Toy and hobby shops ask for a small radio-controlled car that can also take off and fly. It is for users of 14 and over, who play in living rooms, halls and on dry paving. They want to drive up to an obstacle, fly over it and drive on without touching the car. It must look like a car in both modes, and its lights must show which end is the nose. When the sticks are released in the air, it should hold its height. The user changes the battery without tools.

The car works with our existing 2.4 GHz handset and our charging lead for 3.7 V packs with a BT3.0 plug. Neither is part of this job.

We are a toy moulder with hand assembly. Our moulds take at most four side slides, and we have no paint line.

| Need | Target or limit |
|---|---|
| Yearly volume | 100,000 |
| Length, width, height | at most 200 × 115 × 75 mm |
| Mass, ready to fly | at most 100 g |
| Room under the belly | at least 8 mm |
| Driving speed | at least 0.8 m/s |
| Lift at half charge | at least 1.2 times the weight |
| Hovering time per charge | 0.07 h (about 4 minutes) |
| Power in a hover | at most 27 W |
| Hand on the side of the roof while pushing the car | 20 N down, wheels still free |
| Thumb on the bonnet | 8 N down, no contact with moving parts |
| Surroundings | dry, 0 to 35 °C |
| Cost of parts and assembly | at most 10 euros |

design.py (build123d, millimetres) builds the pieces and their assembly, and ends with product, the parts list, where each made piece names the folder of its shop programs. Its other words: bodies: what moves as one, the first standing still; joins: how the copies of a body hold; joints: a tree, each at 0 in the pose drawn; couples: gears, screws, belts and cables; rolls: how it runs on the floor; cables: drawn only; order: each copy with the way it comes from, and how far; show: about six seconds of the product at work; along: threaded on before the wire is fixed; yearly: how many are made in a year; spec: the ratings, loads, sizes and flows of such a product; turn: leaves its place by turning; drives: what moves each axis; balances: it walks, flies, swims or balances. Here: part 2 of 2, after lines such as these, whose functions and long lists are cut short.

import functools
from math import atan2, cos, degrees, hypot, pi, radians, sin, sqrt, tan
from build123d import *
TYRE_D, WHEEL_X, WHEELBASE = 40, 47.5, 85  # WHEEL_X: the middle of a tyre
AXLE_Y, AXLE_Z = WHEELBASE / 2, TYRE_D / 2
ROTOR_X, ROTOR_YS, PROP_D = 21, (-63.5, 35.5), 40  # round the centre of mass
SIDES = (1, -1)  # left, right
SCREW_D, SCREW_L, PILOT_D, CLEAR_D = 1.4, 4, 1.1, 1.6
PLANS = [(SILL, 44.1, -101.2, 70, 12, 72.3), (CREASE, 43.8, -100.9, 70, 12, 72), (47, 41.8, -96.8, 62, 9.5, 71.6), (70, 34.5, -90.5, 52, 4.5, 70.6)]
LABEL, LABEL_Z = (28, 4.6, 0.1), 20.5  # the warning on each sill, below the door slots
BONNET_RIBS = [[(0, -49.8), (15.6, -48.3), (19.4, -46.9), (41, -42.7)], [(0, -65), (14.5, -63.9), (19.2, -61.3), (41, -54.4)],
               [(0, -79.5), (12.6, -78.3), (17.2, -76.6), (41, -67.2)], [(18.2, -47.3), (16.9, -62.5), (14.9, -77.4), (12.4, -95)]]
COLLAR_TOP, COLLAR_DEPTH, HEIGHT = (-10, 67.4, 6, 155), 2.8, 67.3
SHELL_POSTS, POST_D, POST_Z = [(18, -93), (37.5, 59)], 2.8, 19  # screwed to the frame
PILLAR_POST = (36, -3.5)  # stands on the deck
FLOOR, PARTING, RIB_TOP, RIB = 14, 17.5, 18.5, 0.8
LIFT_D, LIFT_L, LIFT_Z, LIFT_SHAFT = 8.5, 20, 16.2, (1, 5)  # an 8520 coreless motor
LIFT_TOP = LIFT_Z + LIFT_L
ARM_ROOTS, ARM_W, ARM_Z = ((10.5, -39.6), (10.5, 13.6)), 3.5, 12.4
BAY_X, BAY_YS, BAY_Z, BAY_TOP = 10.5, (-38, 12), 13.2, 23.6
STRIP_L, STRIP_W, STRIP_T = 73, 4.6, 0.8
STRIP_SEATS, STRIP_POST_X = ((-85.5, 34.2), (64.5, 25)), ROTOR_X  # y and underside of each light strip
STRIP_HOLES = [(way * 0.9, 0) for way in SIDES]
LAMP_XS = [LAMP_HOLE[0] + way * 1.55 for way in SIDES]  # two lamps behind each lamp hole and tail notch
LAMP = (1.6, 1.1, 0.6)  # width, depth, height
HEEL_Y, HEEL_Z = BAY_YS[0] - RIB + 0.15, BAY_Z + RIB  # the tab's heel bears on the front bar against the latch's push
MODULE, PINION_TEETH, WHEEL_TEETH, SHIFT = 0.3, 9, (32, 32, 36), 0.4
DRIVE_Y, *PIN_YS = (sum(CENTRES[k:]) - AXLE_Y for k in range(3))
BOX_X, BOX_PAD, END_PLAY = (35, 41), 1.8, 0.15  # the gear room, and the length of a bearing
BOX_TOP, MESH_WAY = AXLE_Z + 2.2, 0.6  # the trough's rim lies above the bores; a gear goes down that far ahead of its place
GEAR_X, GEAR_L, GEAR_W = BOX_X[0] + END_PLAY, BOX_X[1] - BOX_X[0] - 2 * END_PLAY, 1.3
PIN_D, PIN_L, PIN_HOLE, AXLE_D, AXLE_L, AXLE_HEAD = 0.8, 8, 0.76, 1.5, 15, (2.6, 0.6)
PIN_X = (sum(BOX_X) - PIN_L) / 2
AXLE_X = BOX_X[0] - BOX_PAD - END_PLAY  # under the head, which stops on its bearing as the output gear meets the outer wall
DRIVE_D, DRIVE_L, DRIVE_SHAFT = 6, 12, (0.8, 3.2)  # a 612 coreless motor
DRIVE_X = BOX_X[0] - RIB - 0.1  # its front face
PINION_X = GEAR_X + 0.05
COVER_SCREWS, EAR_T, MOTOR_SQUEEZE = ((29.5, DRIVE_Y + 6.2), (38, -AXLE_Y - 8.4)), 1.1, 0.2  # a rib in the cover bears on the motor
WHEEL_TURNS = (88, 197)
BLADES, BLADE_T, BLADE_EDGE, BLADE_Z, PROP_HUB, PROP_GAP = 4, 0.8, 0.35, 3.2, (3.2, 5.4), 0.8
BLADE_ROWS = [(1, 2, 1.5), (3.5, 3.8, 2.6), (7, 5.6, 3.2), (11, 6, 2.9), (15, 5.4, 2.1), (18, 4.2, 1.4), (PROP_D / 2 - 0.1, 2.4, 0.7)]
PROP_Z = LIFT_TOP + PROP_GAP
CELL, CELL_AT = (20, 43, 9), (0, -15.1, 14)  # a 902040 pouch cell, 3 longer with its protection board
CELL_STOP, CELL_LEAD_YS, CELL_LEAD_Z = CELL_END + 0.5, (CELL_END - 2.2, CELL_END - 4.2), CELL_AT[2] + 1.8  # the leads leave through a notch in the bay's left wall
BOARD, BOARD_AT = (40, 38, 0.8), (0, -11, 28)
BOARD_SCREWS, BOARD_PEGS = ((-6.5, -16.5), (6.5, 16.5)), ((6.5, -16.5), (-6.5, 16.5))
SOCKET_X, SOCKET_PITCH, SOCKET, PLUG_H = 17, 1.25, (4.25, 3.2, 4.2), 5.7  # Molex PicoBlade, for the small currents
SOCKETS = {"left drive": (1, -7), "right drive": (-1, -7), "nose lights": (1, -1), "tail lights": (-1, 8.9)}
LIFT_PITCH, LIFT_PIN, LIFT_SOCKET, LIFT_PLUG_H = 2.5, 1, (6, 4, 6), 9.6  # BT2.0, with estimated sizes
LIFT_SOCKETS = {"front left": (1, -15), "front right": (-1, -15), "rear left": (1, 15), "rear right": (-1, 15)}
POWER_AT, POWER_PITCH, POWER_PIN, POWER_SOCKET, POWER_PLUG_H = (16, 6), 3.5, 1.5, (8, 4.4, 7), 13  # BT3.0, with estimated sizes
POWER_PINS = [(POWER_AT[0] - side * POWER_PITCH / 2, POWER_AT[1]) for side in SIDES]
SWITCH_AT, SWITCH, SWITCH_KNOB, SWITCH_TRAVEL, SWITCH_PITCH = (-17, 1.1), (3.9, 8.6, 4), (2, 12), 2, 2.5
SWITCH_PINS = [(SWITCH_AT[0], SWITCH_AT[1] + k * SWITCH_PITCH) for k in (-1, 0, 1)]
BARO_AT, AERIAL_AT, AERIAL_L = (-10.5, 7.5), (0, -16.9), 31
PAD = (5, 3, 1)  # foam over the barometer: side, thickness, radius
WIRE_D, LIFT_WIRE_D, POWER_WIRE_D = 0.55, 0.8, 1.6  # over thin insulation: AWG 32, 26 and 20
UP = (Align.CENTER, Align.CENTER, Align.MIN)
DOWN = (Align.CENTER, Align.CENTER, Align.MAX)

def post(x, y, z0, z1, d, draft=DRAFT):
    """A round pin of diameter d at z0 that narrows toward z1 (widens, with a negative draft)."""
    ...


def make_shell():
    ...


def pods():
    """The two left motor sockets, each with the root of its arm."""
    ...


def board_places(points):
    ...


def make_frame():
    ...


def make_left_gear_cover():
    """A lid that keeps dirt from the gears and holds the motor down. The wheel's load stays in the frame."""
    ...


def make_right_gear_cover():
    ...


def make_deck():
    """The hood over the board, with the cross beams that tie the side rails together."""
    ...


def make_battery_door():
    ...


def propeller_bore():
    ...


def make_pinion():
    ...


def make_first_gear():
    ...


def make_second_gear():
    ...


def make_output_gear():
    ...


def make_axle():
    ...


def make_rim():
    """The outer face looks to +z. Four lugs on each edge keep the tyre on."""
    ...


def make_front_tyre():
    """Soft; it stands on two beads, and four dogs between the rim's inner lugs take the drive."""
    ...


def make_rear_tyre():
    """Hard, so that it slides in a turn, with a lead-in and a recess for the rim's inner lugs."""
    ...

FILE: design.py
# ---------------------------------------------------------------- propeller

def camber_line(radius, width, rise, hand, skin_side=0):
    """Trailing edge, crown and leading edge of a blade's section, or of its back (1) or face (-1). hand 1 turns anticlockwise, seen from above."""
    edge, crest = (BLADE_Z + skin_side * thick * hypot(1, rise / width) / 2 for thick in (BLADE_EDGE, BLADE_T))
    return [Vector(radius, -hand * width / 2, edge - rise / 2), Vector(radius, 0, crest + 0.05 * width), Vector(radius, hand * width / 2, edge + rise / 2)]


def propeller(hand):
    sections = []
    for radius, width, rise in BLADE_ROWS:
        back, face = (camber_line(radius, width, rise, hand, way) for way in SIDES)
        sections.append(Wire([Edge.make_three_point_arc(*back), Edge.make_line(back[2], face[2]), Edge.make_three_point_arc(*face[::-1]), Edge.make_line(face[0], back[0])]))
    blade, (hub_d, hub_h) = Solid.make_loft(sections), PROP_HUB
    with BuildPart() as prop:
        add(post(0, 0, 0, hub_h, hub_d))
        with PolarLocations(0, BLADES):
            add(blade)
        add(propeller_bore(), mode=Mode.SUBTRACT)
    return prop.part


def make_clockwise_propeller():
    return propeller(-1)


def make_anticlockwise_propeller():
    return propeller(1)


# ---------------------------------------------------------------- boards

def socket_pins():
    """The two pins of each socket on top of the board."""
    return {name: [(side * SOCKET_X, y + way * side * pitch / 2) for way in SIDES] for group, pitch in ((LIFT_SOCKETS, LIFT_PITCH), (SOCKETS, SOCKET_PITCH)) for name, (side, y) in group.items()}


def make_main_board():
    pins = socket_pins()
    with BuildPart() as board:
        with BuildSketch():
            RectangleRounded(*BOARD[:2], 1)
            with Locations(*BOARD_SCREWS, *BOARD_PEGS):
                Circle(CLEAR_D / 2, mode=Mode.SUBTRACT)
            with Locations(*(p for name in SOCKETS for p in pins[name]), AERIAL_AT):
                Circle(0.25, mode=Mode.SUBTRACT)
            with Locations(*(p for name in LIFT_SOCKETS for p in pins[name])):
                Circle(LIFT_PIN / 2 + 0.1, mode=Mode.SUBTRACT)
            with Locations(*POWER_PINS):
                Circle(POWER_PIN / 2 + 0.1, mode=Mode.SUBTRACT)
            with Locations(*SWITCH_PINS):
                Circle(0.4, mode=Mode.SUBTRACT)
        extrude(amount=BOARD[2])
    return board.part


def make_light_strip():
    with BuildPart() as strip:
        with BuildSketch():
            RectangleRounded(STRIP_L, STRIP_W, 1)
            with GridLocations(2 * STRIP_POST_X, 1, 2, 1):
                Circle(CLEAR_D / 2, mode=Mode.SUBTRACT)
            with Locations(*STRIP_HOLES):
                Circle(0.35, mode=Mode.SUBTRACT)
        extrude(amount=STRIP_T)
    return strip.part


def make_barometer_pad():
    with BuildPart() as pad:
        with BuildSketch():
            RectangleRounded(PAD[0], PAD[0], PAD[2])
        extrude(amount=PAD[1])
    return pad.part


# ---------------------------------------------------------------- bought parts

def motor_can(d, length, shaft_d):
    """A coreless motor's can; its front face is at z = 0."""
    with BuildPart() as can:
        Cylinder(d / 2, length, align=DOWN)
        chamfer(can.edges().filter_by(GeomType.CIRCLE), 0.3)
        Cylinder(shaft_d / 2 + 0.02, length - 2, align=DOWN, mode=Mode.SUBTRACT)
    return can.part


def motor_shaft(d, out, inside):
    with BuildPart() as shaft:
        with Locations((0, 0, -inside)):
            Cylinder(d / 2, inside + out, align=UP)
        chamfer(shaft.edges().sort_by(Axis.Z)[-1], 0.1)
    return shaft.part


def make_lift_motor():
    return motor_can(LIFT_D, LIFT_L, LIFT_SHAFT[0])


def make_lift_shaft():
    return motor_shaft(*LIFT_SHAFT, LIFT_L - 2.1)


def make_drive_motor():
    return motor_can(DRIVE_D, DRIVE_L, DRIVE_SHAFT[0])


def make_drive_shaft():
    return motor_shaft(*DRIVE_SHAFT, DRIVE_L - 2.1)


def make_gear_pin():
    with BuildPart() as pin:
        Cylinder(PIN_D / 2, PIN_L, align=UP)
        chamfer(pin.edges().filter_by(GeomType.CIRCLE), 0.08)
    return pin.part


def make_screw():
    with BuildPart() as screw:
        with BuildSketch(Plane.XZ):
            Polygon((0, -SCREW_L), (0.15, -SCREW_L), (SCREW_D / 2, 1.12 - SCREW_L), (SCREW_D / 2, 0), (1.35, 0), (1.35, 0.67), (0.95, 1.16), (0, 1.16), align=None)
        revolve(axis=Axis.Z)
        with Locations((0, 0, 1.16)):
            for turn in (0, 90):
                Box(1.4, 0.35, 0.6, rotation=(0, 0, turn), align=DOWN, mode=Mode.SUBTRACT)
    return screw.part


def make_battery():
    with BuildPart() as cell:
        Box(*CELL, align=UP)
        fillet(cell.edges(), 1.5)
    return cell.part


def header(size, pitch, pin_d, turn):
    """A shrouded two-pin socket with a key slot; it stands on z = 0, its pins lie along x before it is turned."""
    length, width, height = size
    with BuildPart() as socket:
        with Locations(Rot(0, 0, turn)):
            Box(length, width, height, align=UP)
            with Locations((0, 0, 1.2)):
                Box(length - 0.9, width - 0.9, height, align=UP, mode=Mode.SUBTRACT)
            with Locations((0, width / 2, height - 2)):
                Box(1.2, 1, 2, align=UP, mode=Mode.SUBTRACT)
            with GridLocations(pitch, 1, 2, 1):
                Cylinder(pin_d / 2, 1.8, align=DOWN)
    return socket.part


def plug(size, top, turn):
    """The plug that fits that socket, as it sits in it."""
    length, width, height = size
    with BuildPart() as body:
        with Locations(Rot(0, 0, turn)):
            with Locations((0, 0, 1.2)):
                Box(length - 0.86, width - 0.9, top - 1.2, align=UP)
            with Locations((0, 0, top - 0.8)):
                Box(length, width - 0.9, 0.8, align=UP)
            with Locations((0, width / 2 - 0.45, height - 1.8)):
                Box(1, 0.8, top - height + 1.8, align=UP)
    return body.part


def make_socket():
    return header(SOCKET, SOCKET_PITCH, 0.35, 90)


def make_plug():
    return plug(SOCKET, PLUG_H, 90)


def make_lift_socket():
    return header(LIFT_SOCKET, LIFT_PITCH, LIFT_PIN, 90)


def make_lift_plug():
    return plug(LIFT_SOCKET, LIFT_PLUG_H, 90)


def make_battery_socket():
    return header(POWER_SOCKET, POWER_PITCH, POWER_PIN, 0)


def make_battery_plug():
    return plug(POWER_SOCKET, POWER_PLUG_H, 0)


def make_power_switch():
    """An upright slide switch on three pins."""
    knob, height = SWITCH_KNOB[0], SWITCH[2]
    with BuildPart() as switch:
        Box(*SWITCH, align=UP)
        with Locations((0, 0, height)):
            Box(knob + 0.1, knob + SWITCH_TRAVEL, 2, align=DOWN, mode=Mode.SUBTRACT)
        with GridLocations(1, SWITCH_PITCH, 1, 3):
            Cylinder(0.3, 1.8, align=DOWN)
    return switch.part


def make_switch_knob():
    """Its long knob, pushed forward to on."""
    knob, length = SWITCH_KNOB
    with BuildPart() as slider:
        with Locations((0, -SWITCH_TRAVEL / 2, SWITCH[2] - 2)):
            Box(knob, knob, length + 2, align=UP)
        chamfer(slider.edges().group_by(Axis.Z)[-1], 0.3)
    return slider.part


def make_barometer():
    with BuildPart() as chip:
        Box(2, 2.5, 0.95, align=UP)
    return chip.part


def make_lamp():
    """A side-view lamp, white or red; it stands on z = 0 and shines toward -y."""
    with BuildPart() as lamp:
        Box(*LAMP, align=UP)
    return lamp.part


def make_warning_label():
    with BuildPart() as label:
        with BuildSketch():
            RectangleRounded(*LABEL[:2], 0.8)
        extrude(amount=LABEL[2])
    return label.part


def make_aerial():
    """A quarter wave of wire: up from the board, then back under the hood."""
    with BuildPart() as wire:
        with BuildLine() as way:
            FilletPolyline((0, 0, -1.5), (0, 0, 9), (0, AERIAL_L - 9, 9), radius=2)
        with BuildSketch(Plane.XY.offset(-1.5)):
            Circle(0.22)
        sweep(path=way.line)
    return wire.part


# ---------------------------------------------------------------- where things sit

ROTORS = {"front left": (1, 0, -1), "front right": (-1, 0, 1), "rear left": (1, 1, 1), "rear right": (-1, 1, -1)}  # side, row, hand
WHEELS = {"front left": (1, 0), "front right": (-1, 0), "rear left": (1, 1), "rear right": (-1, 1)}
HANDS = dict(zip(("left", "right"), SIDES))
BOARD_TOP = BOARD_AT[2] + BOARD[2]


def rotor_at(side, row, z):
    return side * ROTOR_X, ROTOR_YS[row], z


def outward(side, x, y, turn=0):
    """On an axis across the car, z pointing out to that side and x to the rear before the turn."""
    return Plane((side * x, y, AXLE_Z), x_dir=(0, 1, 0), z_dir=(side, 0, 0)).location * Rot(0, 0, turn)


def wheel_at(side, row):
    return outward(side, WHEEL_X, (-AXLE_Y, AXLE_Y)[row], side * WHEEL_TURNS[row])


def on_board(x, y, turn=0):
    return Location((*board_places([(x, y)])[0], BOARD_TOP), (0, 0, turn))


def under_board(x, y):
    return Location((*board_places([(x, y)])[0], BOARD_AT[2]), (0, 180, 0))


def strip_at(row):
    """A light strip's lamps look out of the nose or the tail."""
    return Location((0, *STRIP_SEATS[row]), (0, 0, 180 * row))


def lamps_at(row):
    """Four lamps along a strip's outer edge."""
    return [strip_at(row) * Location((side * x, 0.1 + (LAMP[1] - STRIP_W) / 2, STRIP_T)) for side in SIDES for x in LAMP_XS]


def label_at(side):
    """Flat on the shell's side, which leans in a little toward the crease."""
    (z0, x0, *_), (z1, x1, *_) = PLANS[:2]
    x = x0 + (x1 - x0) * (LABEL_Z - z0) / (z1 - z0)
    return Plane((side * x, 0, LABEL_Z), x_dir=(0, side, 0), z_dir=(side * (z1 - z0), 0, x0 - x1)).location


def lead(corners, colour, d=WIRE_D):
    """A wire through these corners, each rounded to a little over three diameters."""
    points, marks = [Vector(p) for p in corners], []
    ways = [(b - a).normalized() for a, b in zip(points, points[1:])]
    for p, a, b in zip(points[1:], ways, ways[1:]):
        back = 3.1 * d * tan(radians(a.get_angle(b)) / 2)
        marks += [(p - a * back, a), (p + b * back, b)]
    marks = [(points[0], ways[0]), *marks, (points[-1], ways[-1])]
    return {"d": d, "finish": f"{colour} plastic", "through": [["chassis", [round(v, 2) for v in p], [round(v, 3) for v in way]] for p, way in marks]}


def into_plug(name, pole, z, gap, d=WIRE_D):
    """From height z, up past the board's edge with that gap, over and down into one pole of a plug."""
    (pin_x, y), = board_places([socket_pins()[name][pole]])
    x, top = (BOARD[0] / 2 + gap) * pin_x / SOCKET_X, BOARD_TOP + (LIFT_PLUG_H if name in LIFT_SOCKETS else PLUG_H)
    return [(x, y, z), (x, y, top + 3.2 * d), (pin_x, y, top + 3.2 * d), (pin_x, y, top)]


def lift_leads(name):
    """Out of the can's foot, along the arm's channel and up to the board."""
    side, row, hand = ROTORS[name]
    (pod, root), leads = (Vector(*p) for p in pods()[row]), []
    along = (root - pod).normalized()
    for pole, colour in enumerate(("red", "blue") if hand < 0 else ("white", "black")):
        aside = Vector(-along.Y, along.X) * (pole - 0.5) * side * (2 * row - 1) * (LIFT_WIRE_D + 0.05)
        a, b = ((side * p.X, p.Y) for p in (pod - along + aside, root - along * 3 + aside))
        low, high = ARM_Z + RIB + 0.45, BAY_TOP + 2 + side * (0.5 - pole)
        leads.append(lead([(*a, LIFT_Z), (*a, low), (*b, low), (*b, high), *into_plug(name, pole, high, 2.1, LIFT_WIRE_D)], colour, LIFT_WIRE_D))
    return leads


def drive_leads(name):
    """Out of the can's foot, up, and under the board to its edge."""
    side, leads = HANDS[name], []
    for pole, colour in enumerate(("red", "blue")):
        x, y, z, high = DRIVE_X - DRIVE_L, DRIVE_Y + side * (0.8 - 1.6 * pole), AXLE_Z + 0.8, BAY_TOP + 1.2
        leads.append(lead([(side * x, y, z), (side * (x - 5), y, z), (side * (x - 5), y, high), *into_plug(f"{name} drive", pole, high, 0.7)], colour))
    return leads


def light_leads(name, row):
    """Down from the strip, through the clip between the rotors, then between the bay's roof and the board."""
    (side, plug_y), (y, z), way, leads = SOCKETS[name], STRIP_SEATS[row], (-1, 1)[row], []
    for pole, colour in enumerate(("red", "black")):
        hole, x, low, high = side * STRIP_HOLES[pole][0], side * (0.3 - 0.6 * pole), RIB_TOP + 0.4, BAY_TOP + 1.4 + 0.7 * pole
        rise, (edge, *rest) = BAY_YS[row] + way * 5, into_plug(name, pole, high, 0.7)
        leads.append(lead([(hole, y, z), (hole, y, z - 1.5), (x, y, low), (x, rise, low), (x, rise, high), (x, edge[1], high), edge, *rest], colour))
    return leads


def battery_leads():
    """A slack loop of 40 to 50 mm beside the bay, so that the cell can be plugged in and out while it lies outside."""
    mouth, leads = BOARD_AT[2] - POWER_PLUG_H, []
    low = mouth - 3.2 * POWER_WIRE_D
    for (x, y), exit_y, colour, (reach, spread, rise) in zip(board_places(POWER_PINS), CELL_LEAD_YS, ("red", "black"), ((31, 5, 19.4), (28.5, -2, CELL_LEAD_Z))):
        corners = [(CELL[0] / 2, exit_y, CELL_LEAD_Z), (reach, exit_y, rise), (reach, y + spread, low), (x, y, low), (x, y, mouth)]
        leads.append(lead(corners, colour, POWER_WIRE_D))
    return leads


def mesh_turns():
    """How far pinion, first, second and output gear stand turned, so that each meets the tooth of the one before with a gap."""
    turns = [0]
    for count in WHEEL_TEETH:
        turns.append((180 - turns[-1] * PINION_TEETH) / count)
    return [180 + turn for turn in turns]


if __name__ == "__main__":
    pinion_turn, first_turn, second_turn, output_turn = mesh_turns()
    rim, front_tyre, rear_tyre, axle, screw, pin = make_rim(), make_front_tyre(), make_rear_tyre(), make_axle(), make_screw(), make_gear_pin()
    lift_motor, lift_shaft, drive_motor, drive_shaft = make_lift_motor(), make_lift_shaft(), make_drive_motor(), make_drive_shaft()
    clockwise, anticlockwise = make_clockwise_propeller(), make_anticlockwise_propeller()
    pinion, first_gear, second_gear, output_gear = make_pinion(), make_first_gear(), make_second_gear(), make_output_gear()
    socket, small_plug, lift_socket, lift_plug, strip = make_socket(), make_plug(), make_lift_socket(), make_lift_plug(), make_light_strip()
    lamp, label = make_lamp(), make_warning_label()
    assembly = Compound(children=[
        Location() * make_frame(),  # Frame-1
        Location() * make_shell(),  # Shell-1
        Location() * make_deck(),  # Deck-1
        Location() * make_battery_door(),  # Battery door-1
        Location() * make_left_gear_cover(),  # Left gear cover-1
        Location() * make_right_gear_cover(),  # Right gear cover-1
        *[wheel_at(*w) * rim for w in WHEELS.values()],  # Rim
        *[wheel_at(side, 0) * front_tyre for side in SIDES],  # Front tyre
        *[wheel_at(side, 1) * rear_tyre for side in SIDES],  # Rear tyre
        *[outward(side, AXLE_X, (-AXLE_Y, AXLE_Y)[row]) * axle for side, row in WHEELS.values()],  # Axle
        *[outward(side, DRIVE_X, DRIVE_Y) * drive_motor for side in SIDES],  # Drive motor
        *[outward(side, DRIVE_X, DRIVE_Y) * drive_shaft for side in SIDES],  # Drive shaft
        *[outward(side, PINION_X, DRIVE_Y, pinion_turn) * pinion for side in SIDES],  # Pinion
        *[outward(side, GEAR_X, PIN_YS[0], first_turn) * first_gear for side in SIDES],  # First gear
        *[outward(side, GEAR_X, PIN_YS[1], second_turn) * second_gear for side in SIDES],  # Second gear
        *[outward(side, GEAR_X, -AXLE_Y, output_turn) * output_gear for side in SIDES],  # Output gear
        *[outward(side, PIN_X, y) * pin for side in SIDES for y in PIN_YS],  # Gear pin
        *[Location(rotor_at(side, row, LIFT_TOP)) * lift_motor for side, row, _ in ROTORS.values()],  # Lift motor
        *[Location(rotor_at(side, row, LIFT_TOP)) * lift_shaft for side, row, _ in ROTORS.values()],  # Lift shaft
        *[Location(rotor_at(side, row, PROP_Z), (0, 0, 25)) * clockwise for side, row, hand in ROTORS.values() if hand < 0],  # Clockwise propeller
        *[Location(rotor_at(side, row, PROP_Z), (0, 0, 65)) * anticlockwise for side, row, hand in ROTORS.values() if hand > 0],  # Anticlockwise propeller
        Location(BOARD_AT) * make_main_board(),  # Main board-1
        *[on_board(side * SOCKET_X, y, 90 - 90 * side) * socket for side, y in SOCKETS.values()],  # Socket
        *[on_board(side * SOCKET_X, y, 90 - 90 * side) * small_plug for side, y in SOCKETS.values()],  # Plug
        *[on_board(side * SOCKET_X, y, 90 - 90 * side) * lift_socket for side, y in LIFT_SOCKETS.values()],  # Lift socket
        *[on_board(side * SOCKET_X, y, 90 - 90 * side) * lift_plug for side, y in LIFT_SOCKETS.values()],  # Lift plug
        under_board(*SWITCH_AT) * make_power_switch(),  # Power switch-1
        under_board(*SWITCH_AT) * make_switch_knob(),  # Switch knob-1
        under_board(*POWER_AT) * make_battery_socket(),  # Battery socket-1
        under_board(*POWER_AT) * make_battery_plug(),  # Battery plug-1
        on_board(*BARO_AT) * make_barometer(),  # Barometer-1
        on_board(*BARO_AT) * make_barometer_pad(),  # Barometer pad-1
        on_board(*AERIAL_AT) * make_aerial(),  # Aerial-1
        *[strip_at(row) * strip for row in (0, 1)],  # Light strip
        *[place * lamp for place in lamps_at(0)],  # White lamp
        *[place * lamp for place in lamps_at(1)],  # Red lamp
        *[label_at(side) * label for side in SIDES],  # Warning label
        Location(CELL_AT) * make_battery(),  # Battery-1
        *[Location((side * x, y, BOX_TOP + EAR_T)) * screw for side in SIDES for x, y in COVER_SCREWS],  # Cover screw
        *[on_board(x, y) * screw for x, y in BOARD_SCREWS],  # Board screw
        *[Location((side * STRIP_POST_X, y, z + STRIP_T)) * screw for y, z in STRIP_SEATS for side in SIDES],  # Strip screw
        *[Location((side * x, y, POST_Z - 0.9), (180, 0, 0)) * screw for side in SIDES for x, y in SHELL_POSTS],  # Shell screw
    ])


def copies(name, *numbers):
    return [f"{name}-{k}" for k in numbers]


def moulded(folder, material, finish):
    return {"folder": folder, "material": material, "finish": finish}


def hinge(name, at, axis):
    return {"name": name, "type": "hinge", "on": "chassis", "moves": name, "at": list(at), "axis": axis}


def gear_train(k, side):
    """One side's drive. Each gear goes down into the trough and back into mesh, and its pin or axle is pressed through it."""
    out, down = [side, 0, 0], [[0, -MESH_WAY, 0], [0, 0, 20]]
    return [{"group": f"motor {k}", "steps": [{"put": [f"Drive motor-{k}", f"Drive shaft-{k}"]}, {"put": [f"Pinion-{k}"], "from": out, "travel": 6}]},
            {"put": [f"@motor {k}"], "from": ABOVE, "travel": 20},
            {"put": [f"First gear-{k}"], "path": down}, {"put": [f"Gear pin-{2 * k - 1}"], "from": out, "travel": 10},
            {"put": [f"Second gear-{k}"], "path": down}, {"put": [f"Gear pin-{2 * k}"], "from": out, "travel": 10},
            {"put": [f"Output gear-{k}"], "path": down}, axle_step(k, side)]


def axle_step(k, side):
    return {"put": [f"Axle-{k}"], "path": [[-side * (AXLE_L + 0.5), 0, 0], [0, 0, 25]]}


PROPELLERS = ["Clockwise propeller-1", "Anticlockwise propeller-1", "Anticlockwise propeller-2", "Clockwise propeller-2"]
TYRES = [*copies("Front tyre", 1, 2), *copies("Rear tyre", 1, 2)]
GREY, ABOVE, BELOW = "#77787a plastic", [0, 0, 1], [0, 0, -1]
LIFT_MOTOR, DRIVE_MOTOR = "coreless motor 8520, 8.5 x 20, 3.7 V 3 A, 17000 rpm/V, 0.27 ohm", "coreless motor 612, 6 x 12, 3.7 V 0.2 A, 24000 rpm loaded"
POWER_SWITCH = "slide switch SS12D07, 0.5 A, with a 12 mm knob"
FOUR = range(1, 5)

product = {
    "name": "SG900 Pro air-ground flying car",
    "yearly": 100000,
    "pieces": {
        "Shell": moulded("shell", "PP", "#6c5a8e plastic"),  # the colour-shift pigment is moulded in, as PP takes no plain paint
        "Frame": moulded("frame", "PP", GREY),
        "Deck": moulded("deck", "PP", GREY),
        "Battery door": moulded("battery_door", "PP", GREY),
        "Left gear cover": moulded("left_gear_cover", "PP", GREY),
        "Right gear cover": moulded("right_gear_cover", "PP", GREY),
        "Rim": moulded("rim", "ABS", "#a9abae plastic"),
        # Steering: at a friction of 0.7 the front tyres, under 0.55 N, turn the car with 18 mN m; at 0.3 the rear ones, under 0.28 N, resist with 7.
        "Front tyre": moulded("front_tyre", "TPE", "black rubber"),
        "Rear tyre": moulded("rear_tyre", "HDPE", "black plastic"),
        "Clockwise propeller": moulded("clockwise_propeller", "PA6", GREY),
        "Anticlockwise propeller": moulded("anticlockwise_propeller", "PA6", GREY),
        "Pinion": moulded("pinion", "acetal (POM)", "white plastic"),
        "First gear": moulded("first_gear", "PA6", "white plastic"),
        "Second gear": moulded("second_gear", "PA6", "black plastic"),  # so that it isn't taken for the first
        "Output gear": moulded("output_gear", "acetal (POM)", "white plastic"),
        "Axle": {"folder": "axle", "material": "cold-heading steel C10C", "finish": "nickel"},
        "Main board": {"folder": "main_board", "material": "FR4", "finish": "green"},
        "Light strip": {"folder": "light_strip", "material": "FR4", "finish": "black"},
        "Barometer pad": {"folder": "barometer_pad", "material": "foam", "finish": "black foam"},
        "Lift motor": {"bought": LIFT_MOTOR, "material": "steel", "finish": "nickel", "grams": 4.85},
        "Lift shaft": {"bought": LIFT_MOTOR, "material": "steel", "finish": "steel", "grams": 0.15},
        "Drive motor": {"bought": DRIVE_MOTOR, "material": "steel", "finish": "nickel", "grams": 1.25},
        "Drive shaft": {"bought": DRIVE_MOTOR, "material": "steel", "finish": "steel", "grams": 0.05},
        "Gear pin": {"bought": f"ISO2338 {PIN_D}x{PIN_L}"},
        "Battery": {"bought": "LiPo pouch cell 902040, 3.7 V 600 mAh 30C, with protection board", "finish": "aluminium", "grams": 14.5},
        "Socket": {"bought": "Molex PicoBlade 53047-0210 socket, 2 pins", "material": "PA6", "finish": "white plastic", "grams": 0.06},
        "Plug": {"bought": "Molex PicoBlade 51021-0200 plug, 2 pins", "material": "PA6", "finish": "white plastic", "grams": 0.04},
        "Lift socket": {"bought": "BT2.0 socket, 2 pins of 1 mm, 9 A", "material": "PA6", "finish": "white plastic", "grams": 0.2},
        "Lift plug": {"bought": "BT2.0 plug, 2 pins, 9 A", "material": "PA6", "finish": "white plastic", "grams": 0.2},
        "Battery socket": {"bought": "BT3.0 socket, 2 pins of 1.5 mm, 15 A", "material": "PA6", "finish": "white plastic", "grams": 0.45},
        "Battery plug": {"bought": "BT3.0 plug, 2 pins, 15 A", "material": "PA6", "finish": "white plastic", "grams": 0.45},
        "Power switch": {"bought": POWER_SWITCH, "material": "steel", "finish": "nickel", "grams": 0.3},
        "Switch knob": {"bought": POWER_SWITCH, "material": "PA6", "finish": "black plastic", "grams": 0.06},
        "Barometer": {"bought": "Bosch BMP280 pressure sensor, 1.8 to 3.6 V", "finish": "nickel", "grams": 0.01},
        "White lamp": {"bought": "side-view LED 0603, white, 20 mA", "material": "PA6", "finish": "white plastic", "grams": 0.003},
        "Red lamp": {"bought": "side-view LED 0603, red, 20 mA", "material": "PA6", "finish": "red plastic", "grams": 0.003},
        "Warning label": {"bought": "printed PP film label 28 x 4.6, for welding to PP with a hot pad: 'Never reach under running rotors'", "material": "PP", "finish": "#e8c21a plastic", "grams": 0.01},
        "Aerial": {"bought": "2.4 GHz wire aerial, 31 mm", "material": "copper", "finish": "copper", "grams": 0.04},
        **{name: {"bought": f"TAPPING {SCREW_D}x{SCREW_L}"} for name in ("Cover screw", "Board screw", "Strip screw", "Shell screw")},
    },
    "bodies": {
        "chassis": ["Frame-1"],
        "power": ["Switch knob-1"],
        **{f"{name} rotor": [f"Lift shaft-{k}", PROPELLERS[k - 1]] for k, name in enumerate(ROTORS, 1)},
        **{f"{name} wheel": [f"Rim-{k}", TYRES[k - 1], f"Axle-{k}", *([] if row else [f"Output gear-{k}"])] for k, (name, (_, row)) in enumerate(WHEELS.items(), 1)},
        **{f"{name} motor": [f"Drive shaft-{k}", f"Pinion-{k}"] for k, name in enumerate(HANDS, 1)},
        **{f"{name} {gear.lower()}": [f"{gear}-{k}"] for k, name in enumerate(HANDS, 1) for gear in ("First gear", "Second gear")},
    },
    "joins": [
        *([f"Lift motor-{k}", "Frame-1", kind] for k in FOUR for kind in ("press", "snap")),  # into the crush ribs, and under the clips
        *([prop, f"Lift shaft-{k}", "press"] for k, prop in enumerate(PROPELLERS, 1)),
        *([f"Rim-{k}", f"Axle-{k}", "press"] for k in FOUR),
        *([tyre, f"Rim-{k}", "press" if tyre.startswith("Front") else "snap"] for k, tyre in enumerate(TYRES, 1)),
        *([f"Output gear-{k}", f"Axle-{k}", "press"] for k in (1, 2)),
        *([f"Gear pin-{k}", "Frame-1", "press"] for k in FOUR),
        *([f"Pinion-{k}", f"Drive shaft-{k}", "press"] for k in (1, 2)),
        *([part, "Main board-1", "solder"] for part in (*copies("Socket", *FOUR), *copies("Lift socket", *FOUR), "Battery socket-1", "Power switch-1", "Barometer-1", "Aerial-1")),
        *([f"Plug-{k}", f"Socket-{k}", "press"] for k in FOUR),
        *([f"Lift plug-{k}", f"Lift socket-{k}", "press"] for k in FOUR),
        ["Battery plug-1", "Battery socket-1", "press"],
        ["Barometer pad-1", "Main board-1", "glue"],
        *([f"{colour} lamp-{k}", f"Light strip-{strip}", "solder"] for strip, colour in enumerate(("White", "Red"), 1) for k in FOUR),
        *([f"Warning label-{k}", "Shell-1", "weld"] for k in (1, 2)),
        ["Deck-1", "Frame-1", "press"],
        ["Battery door-1", "Frame-1", "snap"],
    ],
    "joints": [
        *(hinge(f"{name} rotor", rotor_at(side, row, PROP_Z), ABOVE) for name, (side, row, _) in ROTORS.items()),
        *(hinge(f"{name} wheel", (side * sum(BOX_X) / 2, (-AXLE_Y, AXLE_Y)[row], AXLE_Z), [1, 0, 0]) for name, (side, row) in WHEELS.items()),
        *(hinge(f"{name} {part}", (side * x, y, AXLE_Z), [1, 0, 0]) for name, side in HANDS.items()
          for part, x, y in (("motor", DRIVE_X, DRIVE_Y), ("first gear", sum(BOX_X) / 2, PIN_YS[0]), ("second gear", sum(BOX_X) / 2, PIN_YS[1]))),
        {"name": "power", "type": "slide", "on": "chassis", "moves": "power", "at": [*board_places([SWITCH_AT])[0], BOARD_AT[2] - SWITCH[2]], "axis": [0, 1, 0], "range": [0, SWITCH_TRAVEL]},
    ],
    "couples": [
        {"follows": follows, "drive": drive, "ratio": -WHEEL_TEETH[stage] / PINION_TEETH, "between": [f"{small}-{k}", f"{large}-{k}"]}
        for k, name in enumerate(HANDS, 1)
        for stage, follows, drive, small, large in ((2, f"{name} second gear", f"front {name} wheel", "Second gear", "Output gear"),
                                                    (1, f"{name} first gear", f"{name} second gear", "First gear", "Second gear"),
                                                    (0, f"{name} motor", f"{name} first gear", "Pinion", "First gear"))
    ],
    "drives": [
        # 0.56 mN m/A: rated at 3 A, and cut off at 5.5 A; a hover takes 1.35 mN m at 29500 rpm
        *({"joint": f"{name} rotor", "by": [f"Lift motor-{k}", f"Lift shaft-{k}"], "rated": 0.0015, "peak": 0.003, "speed": 34000 * 6} for k, name in enumerate(ROTORS, 1)),
        # 0.11 mN m of the motor, 50.6 to 1, 73% through three stages
        *({"joint": f"front {name} wheel", "by": [f"Drive motor-{k}", f"Drive shaft-{k}"], "rated": 0.004, "peak": 0.012, "speed": 475 * 6} for k, name in enumerate(HANDS, 1)),
    ],
    "rolls": {"along": [0, -1, 0], "wheels": [[f"{name} wheel", tyre] for name, tyre in zip(WHEELS, TYRES)]},
    "balances": True,

    # Rails.  VBAT: the cell, 3.7 V, 18 A at most, through AWG 20 leads, the battery plug (J1; 15 A, 30 A in bursts) and a 20 A fuse (F1);
    #               7.8 A in a hover, 14 A at full thrust, 16 A for seconds on a full cell.
    #         +2V5: regulator U5 behind the slide switch, 2.5 V, 40 mA, for controller, radio, inertial chip and barometer. With it off, every gate is pulled low.
    #         VLED: behind the slide switch (0.5 A) and a 0.25 A fuse (F2), for the lights' thin leads.
    # Lift motors: VBAT, MOSFETs Q1 to Q4 (20 A) with diodes, 2.6 A each in a hover, 4 A at full thrust; sockets J2 to J5 (9 A); a pair of AWG 26 leads in each arm.
    #              A 10 milliohm shunt in each return tells the controller the current: over 5.5 A (a blocked blade would draw 9) it cuts the motors.
    # Drive motors: VBAT, H-bridges Q6 to Q13 (4 A), 0.2 A, 0.6 A stalled; sockets J6 and J7 (1 A); a pair of leads from each gearbox.
    #               Q14 to Q17 work the high sides from the controller's outputs, which rest low for 20 microseconds before a wheel reverses or brakes.
    # Light strips: VLED, MOSFET Q5, about 36 mA each; sockets J8 and J9 (1 A); a pair of leads through the frame's clips.
    #               Each lamp has its own resistor on the strip: 82 ohms for white at the nose, 180 ohms for red at the tail.
    # Inertial chip and barometer: on the board, I2C. Radio: on the board, SPI, with a wire aerial. There are no brakes, encoders or fans.
    "cables": [*battery_leads(), *(wire for name in ROTORS for wire in lift_leads(name)), *(wire for name in HANDS for wire in drive_leads(name)),
               *light_leads("nose lights", 0), *light_leads("tail lights", 1)],
    "order": [
        {"put": ["Frame-1"]},
        *(step for k, (name, side) in enumerate(HANDS.items(), 1) for step in (
            *gear_train(k, side),
            {"put": [f"{name.title()} gear cover-1"], "from": ABOVE, "travel": 25},
            {"put": copies("Cover screw", 2 * k - 1, 2 * k), "from": ABOVE, "travel": 25},
            axle_step(k + 2, side))),
        # the wheels go on while an anvil can still stand between the axles' heads
        *(step for k, (name, (side, _)) in enumerate(WHEELS.items(), 1) for step in (
            {"group": f"{name} wheel", "steps": [{"put": [f"Rim-{k}"]}, {"put": [TYRES[k - 1]], "from": [-side, 0, 0], "travel": 10}]},
            {"put": [f"@{name} wheel"], "from": [side, 0, 0], "travel": 12})),
        *({"put": [f"Lift motor-{k}", f"Lift shaft-{k}"], "from": ABOVE, "travel": 28} for k in FOUR),
        {"group": "board", "steps": [
            {"put": ["Main board-1"]},
            {"put": [*copies("Socket", *FOUR), *copies("Lift socket", *FOUR), "Barometer-1", "Aerial-1"], "from": ABOVE, "travel": 12},
            {"put": ["Battery socket-1"], "from": BELOW, "travel": 10},
            {"put": ["Power switch-1", "Switch knob-1"], "from": BELOW, "travel": 10},
            {"put": ["Barometer pad-1"], "from": ABOVE, "travel": 12}]},
        {"put": ["@board"], "from": ABOVE, "travel": 35},
        {"put": copies("Board screw", 1, 2), "from": ABOVE, "travel": 20},
        *(step for k, colour in enumerate(("White", "Red"), 1) for step in (
            {"group": f"{colour.lower()} lights", "steps": [
                {"put": [f"Light strip-{k}"]},
                {"put": copies(f"{colour} lamp", *FOUR), "from": ABOVE, "travel": 8}]},
            {"put": [f"@{colour.lower()} lights"], "from": ABOVE, "travel": 20})),
        {"put": copies("Strip screw", *FOUR), "from": ABOVE, "travel": 20},
        {"put": [*copies("Plug", *FOUR), *copies("Lift plug", *FOUR)], "from": ABOVE, "travel": 15},
        {"put": ["Deck-1"], "from": ABOVE, "travel": 15},
        {"put": PROPELLERS, "from": ABOVE, "travel": 10},
        # the labels are welded on while an anvil can still back the shell's sides
        {"group": "labelled shell", "steps": [
            {"put": ["Shell-1"]},
            *({"put": [f"Warning label-{k}"], "from": [side, 0, 0], "travel": 10} for k, side in enumerate(SIDES, 1))]},
        {"put": ["@labelled shell"], "from": ABOVE, "travel": 30},
        {"put": copies("Shell screw", *FOUR), "from": BELOW, "travel": 15},
        {"put": ["Battery-1"], "from": BELOW, "travel": 12},
        {"put": ["Battery plug-1"], "from": BELOW, "travel": 10},
        {"put": ["Battery door-1"], "turn": {"at": [0, BAY_YS[0] - RIB, HEEL_Z], "axis": [1, 0, 0], "angle": -40}, "path": [[0, 1.4, -1.2], [0, 0, -12]]},
    ],
    "show": [
        {"light": True, "seconds": 0.5},
        {"move": {"roll": 160}, "seconds": 1.5},
        {"move": {"roll": 0}, "seconds": 1.5},
        {"move": {f"{name} rotor": hand * 2160 for name, (_, _, hand) in ROTORS.items()}, "seconds": 3, "steady": True},
    ],
    # Lift: a propeller gives 27 gf for 1.4 mN m at 30000 rpm. With 50 milliohms in the supply and 40 in each motor's branch, full throttle gives
    # 41 gf a rotor on a full cell (4.2 V) and 36 on a half-full one (3.8 V). Less 10% for the lattice and 9% for the frame in the wash,
    # that is 1.6 and 1.4 times the weight as drawn. In a hover each motor loses 2.2 W and its can reaches about 70 C.
    "spec": {"size": [103.2, 173.4, HEIGHT], "grams": 74, "volts": 3.7, "watts": 27, "run_hours": 0.07,
             "loads": [{"on": "Shell-1", "newtons": 20, "way": BELOW, "at": [*PILLAR_POST, 62]},  # a hand that pushes the car along
                       {"on": "Shell-1", "newtons": 8, "way": BELOW, "at": [*BONNET_RIBS[3][1], 54]}]},  # a thumb on the bonnet, ten times the car's weight
}
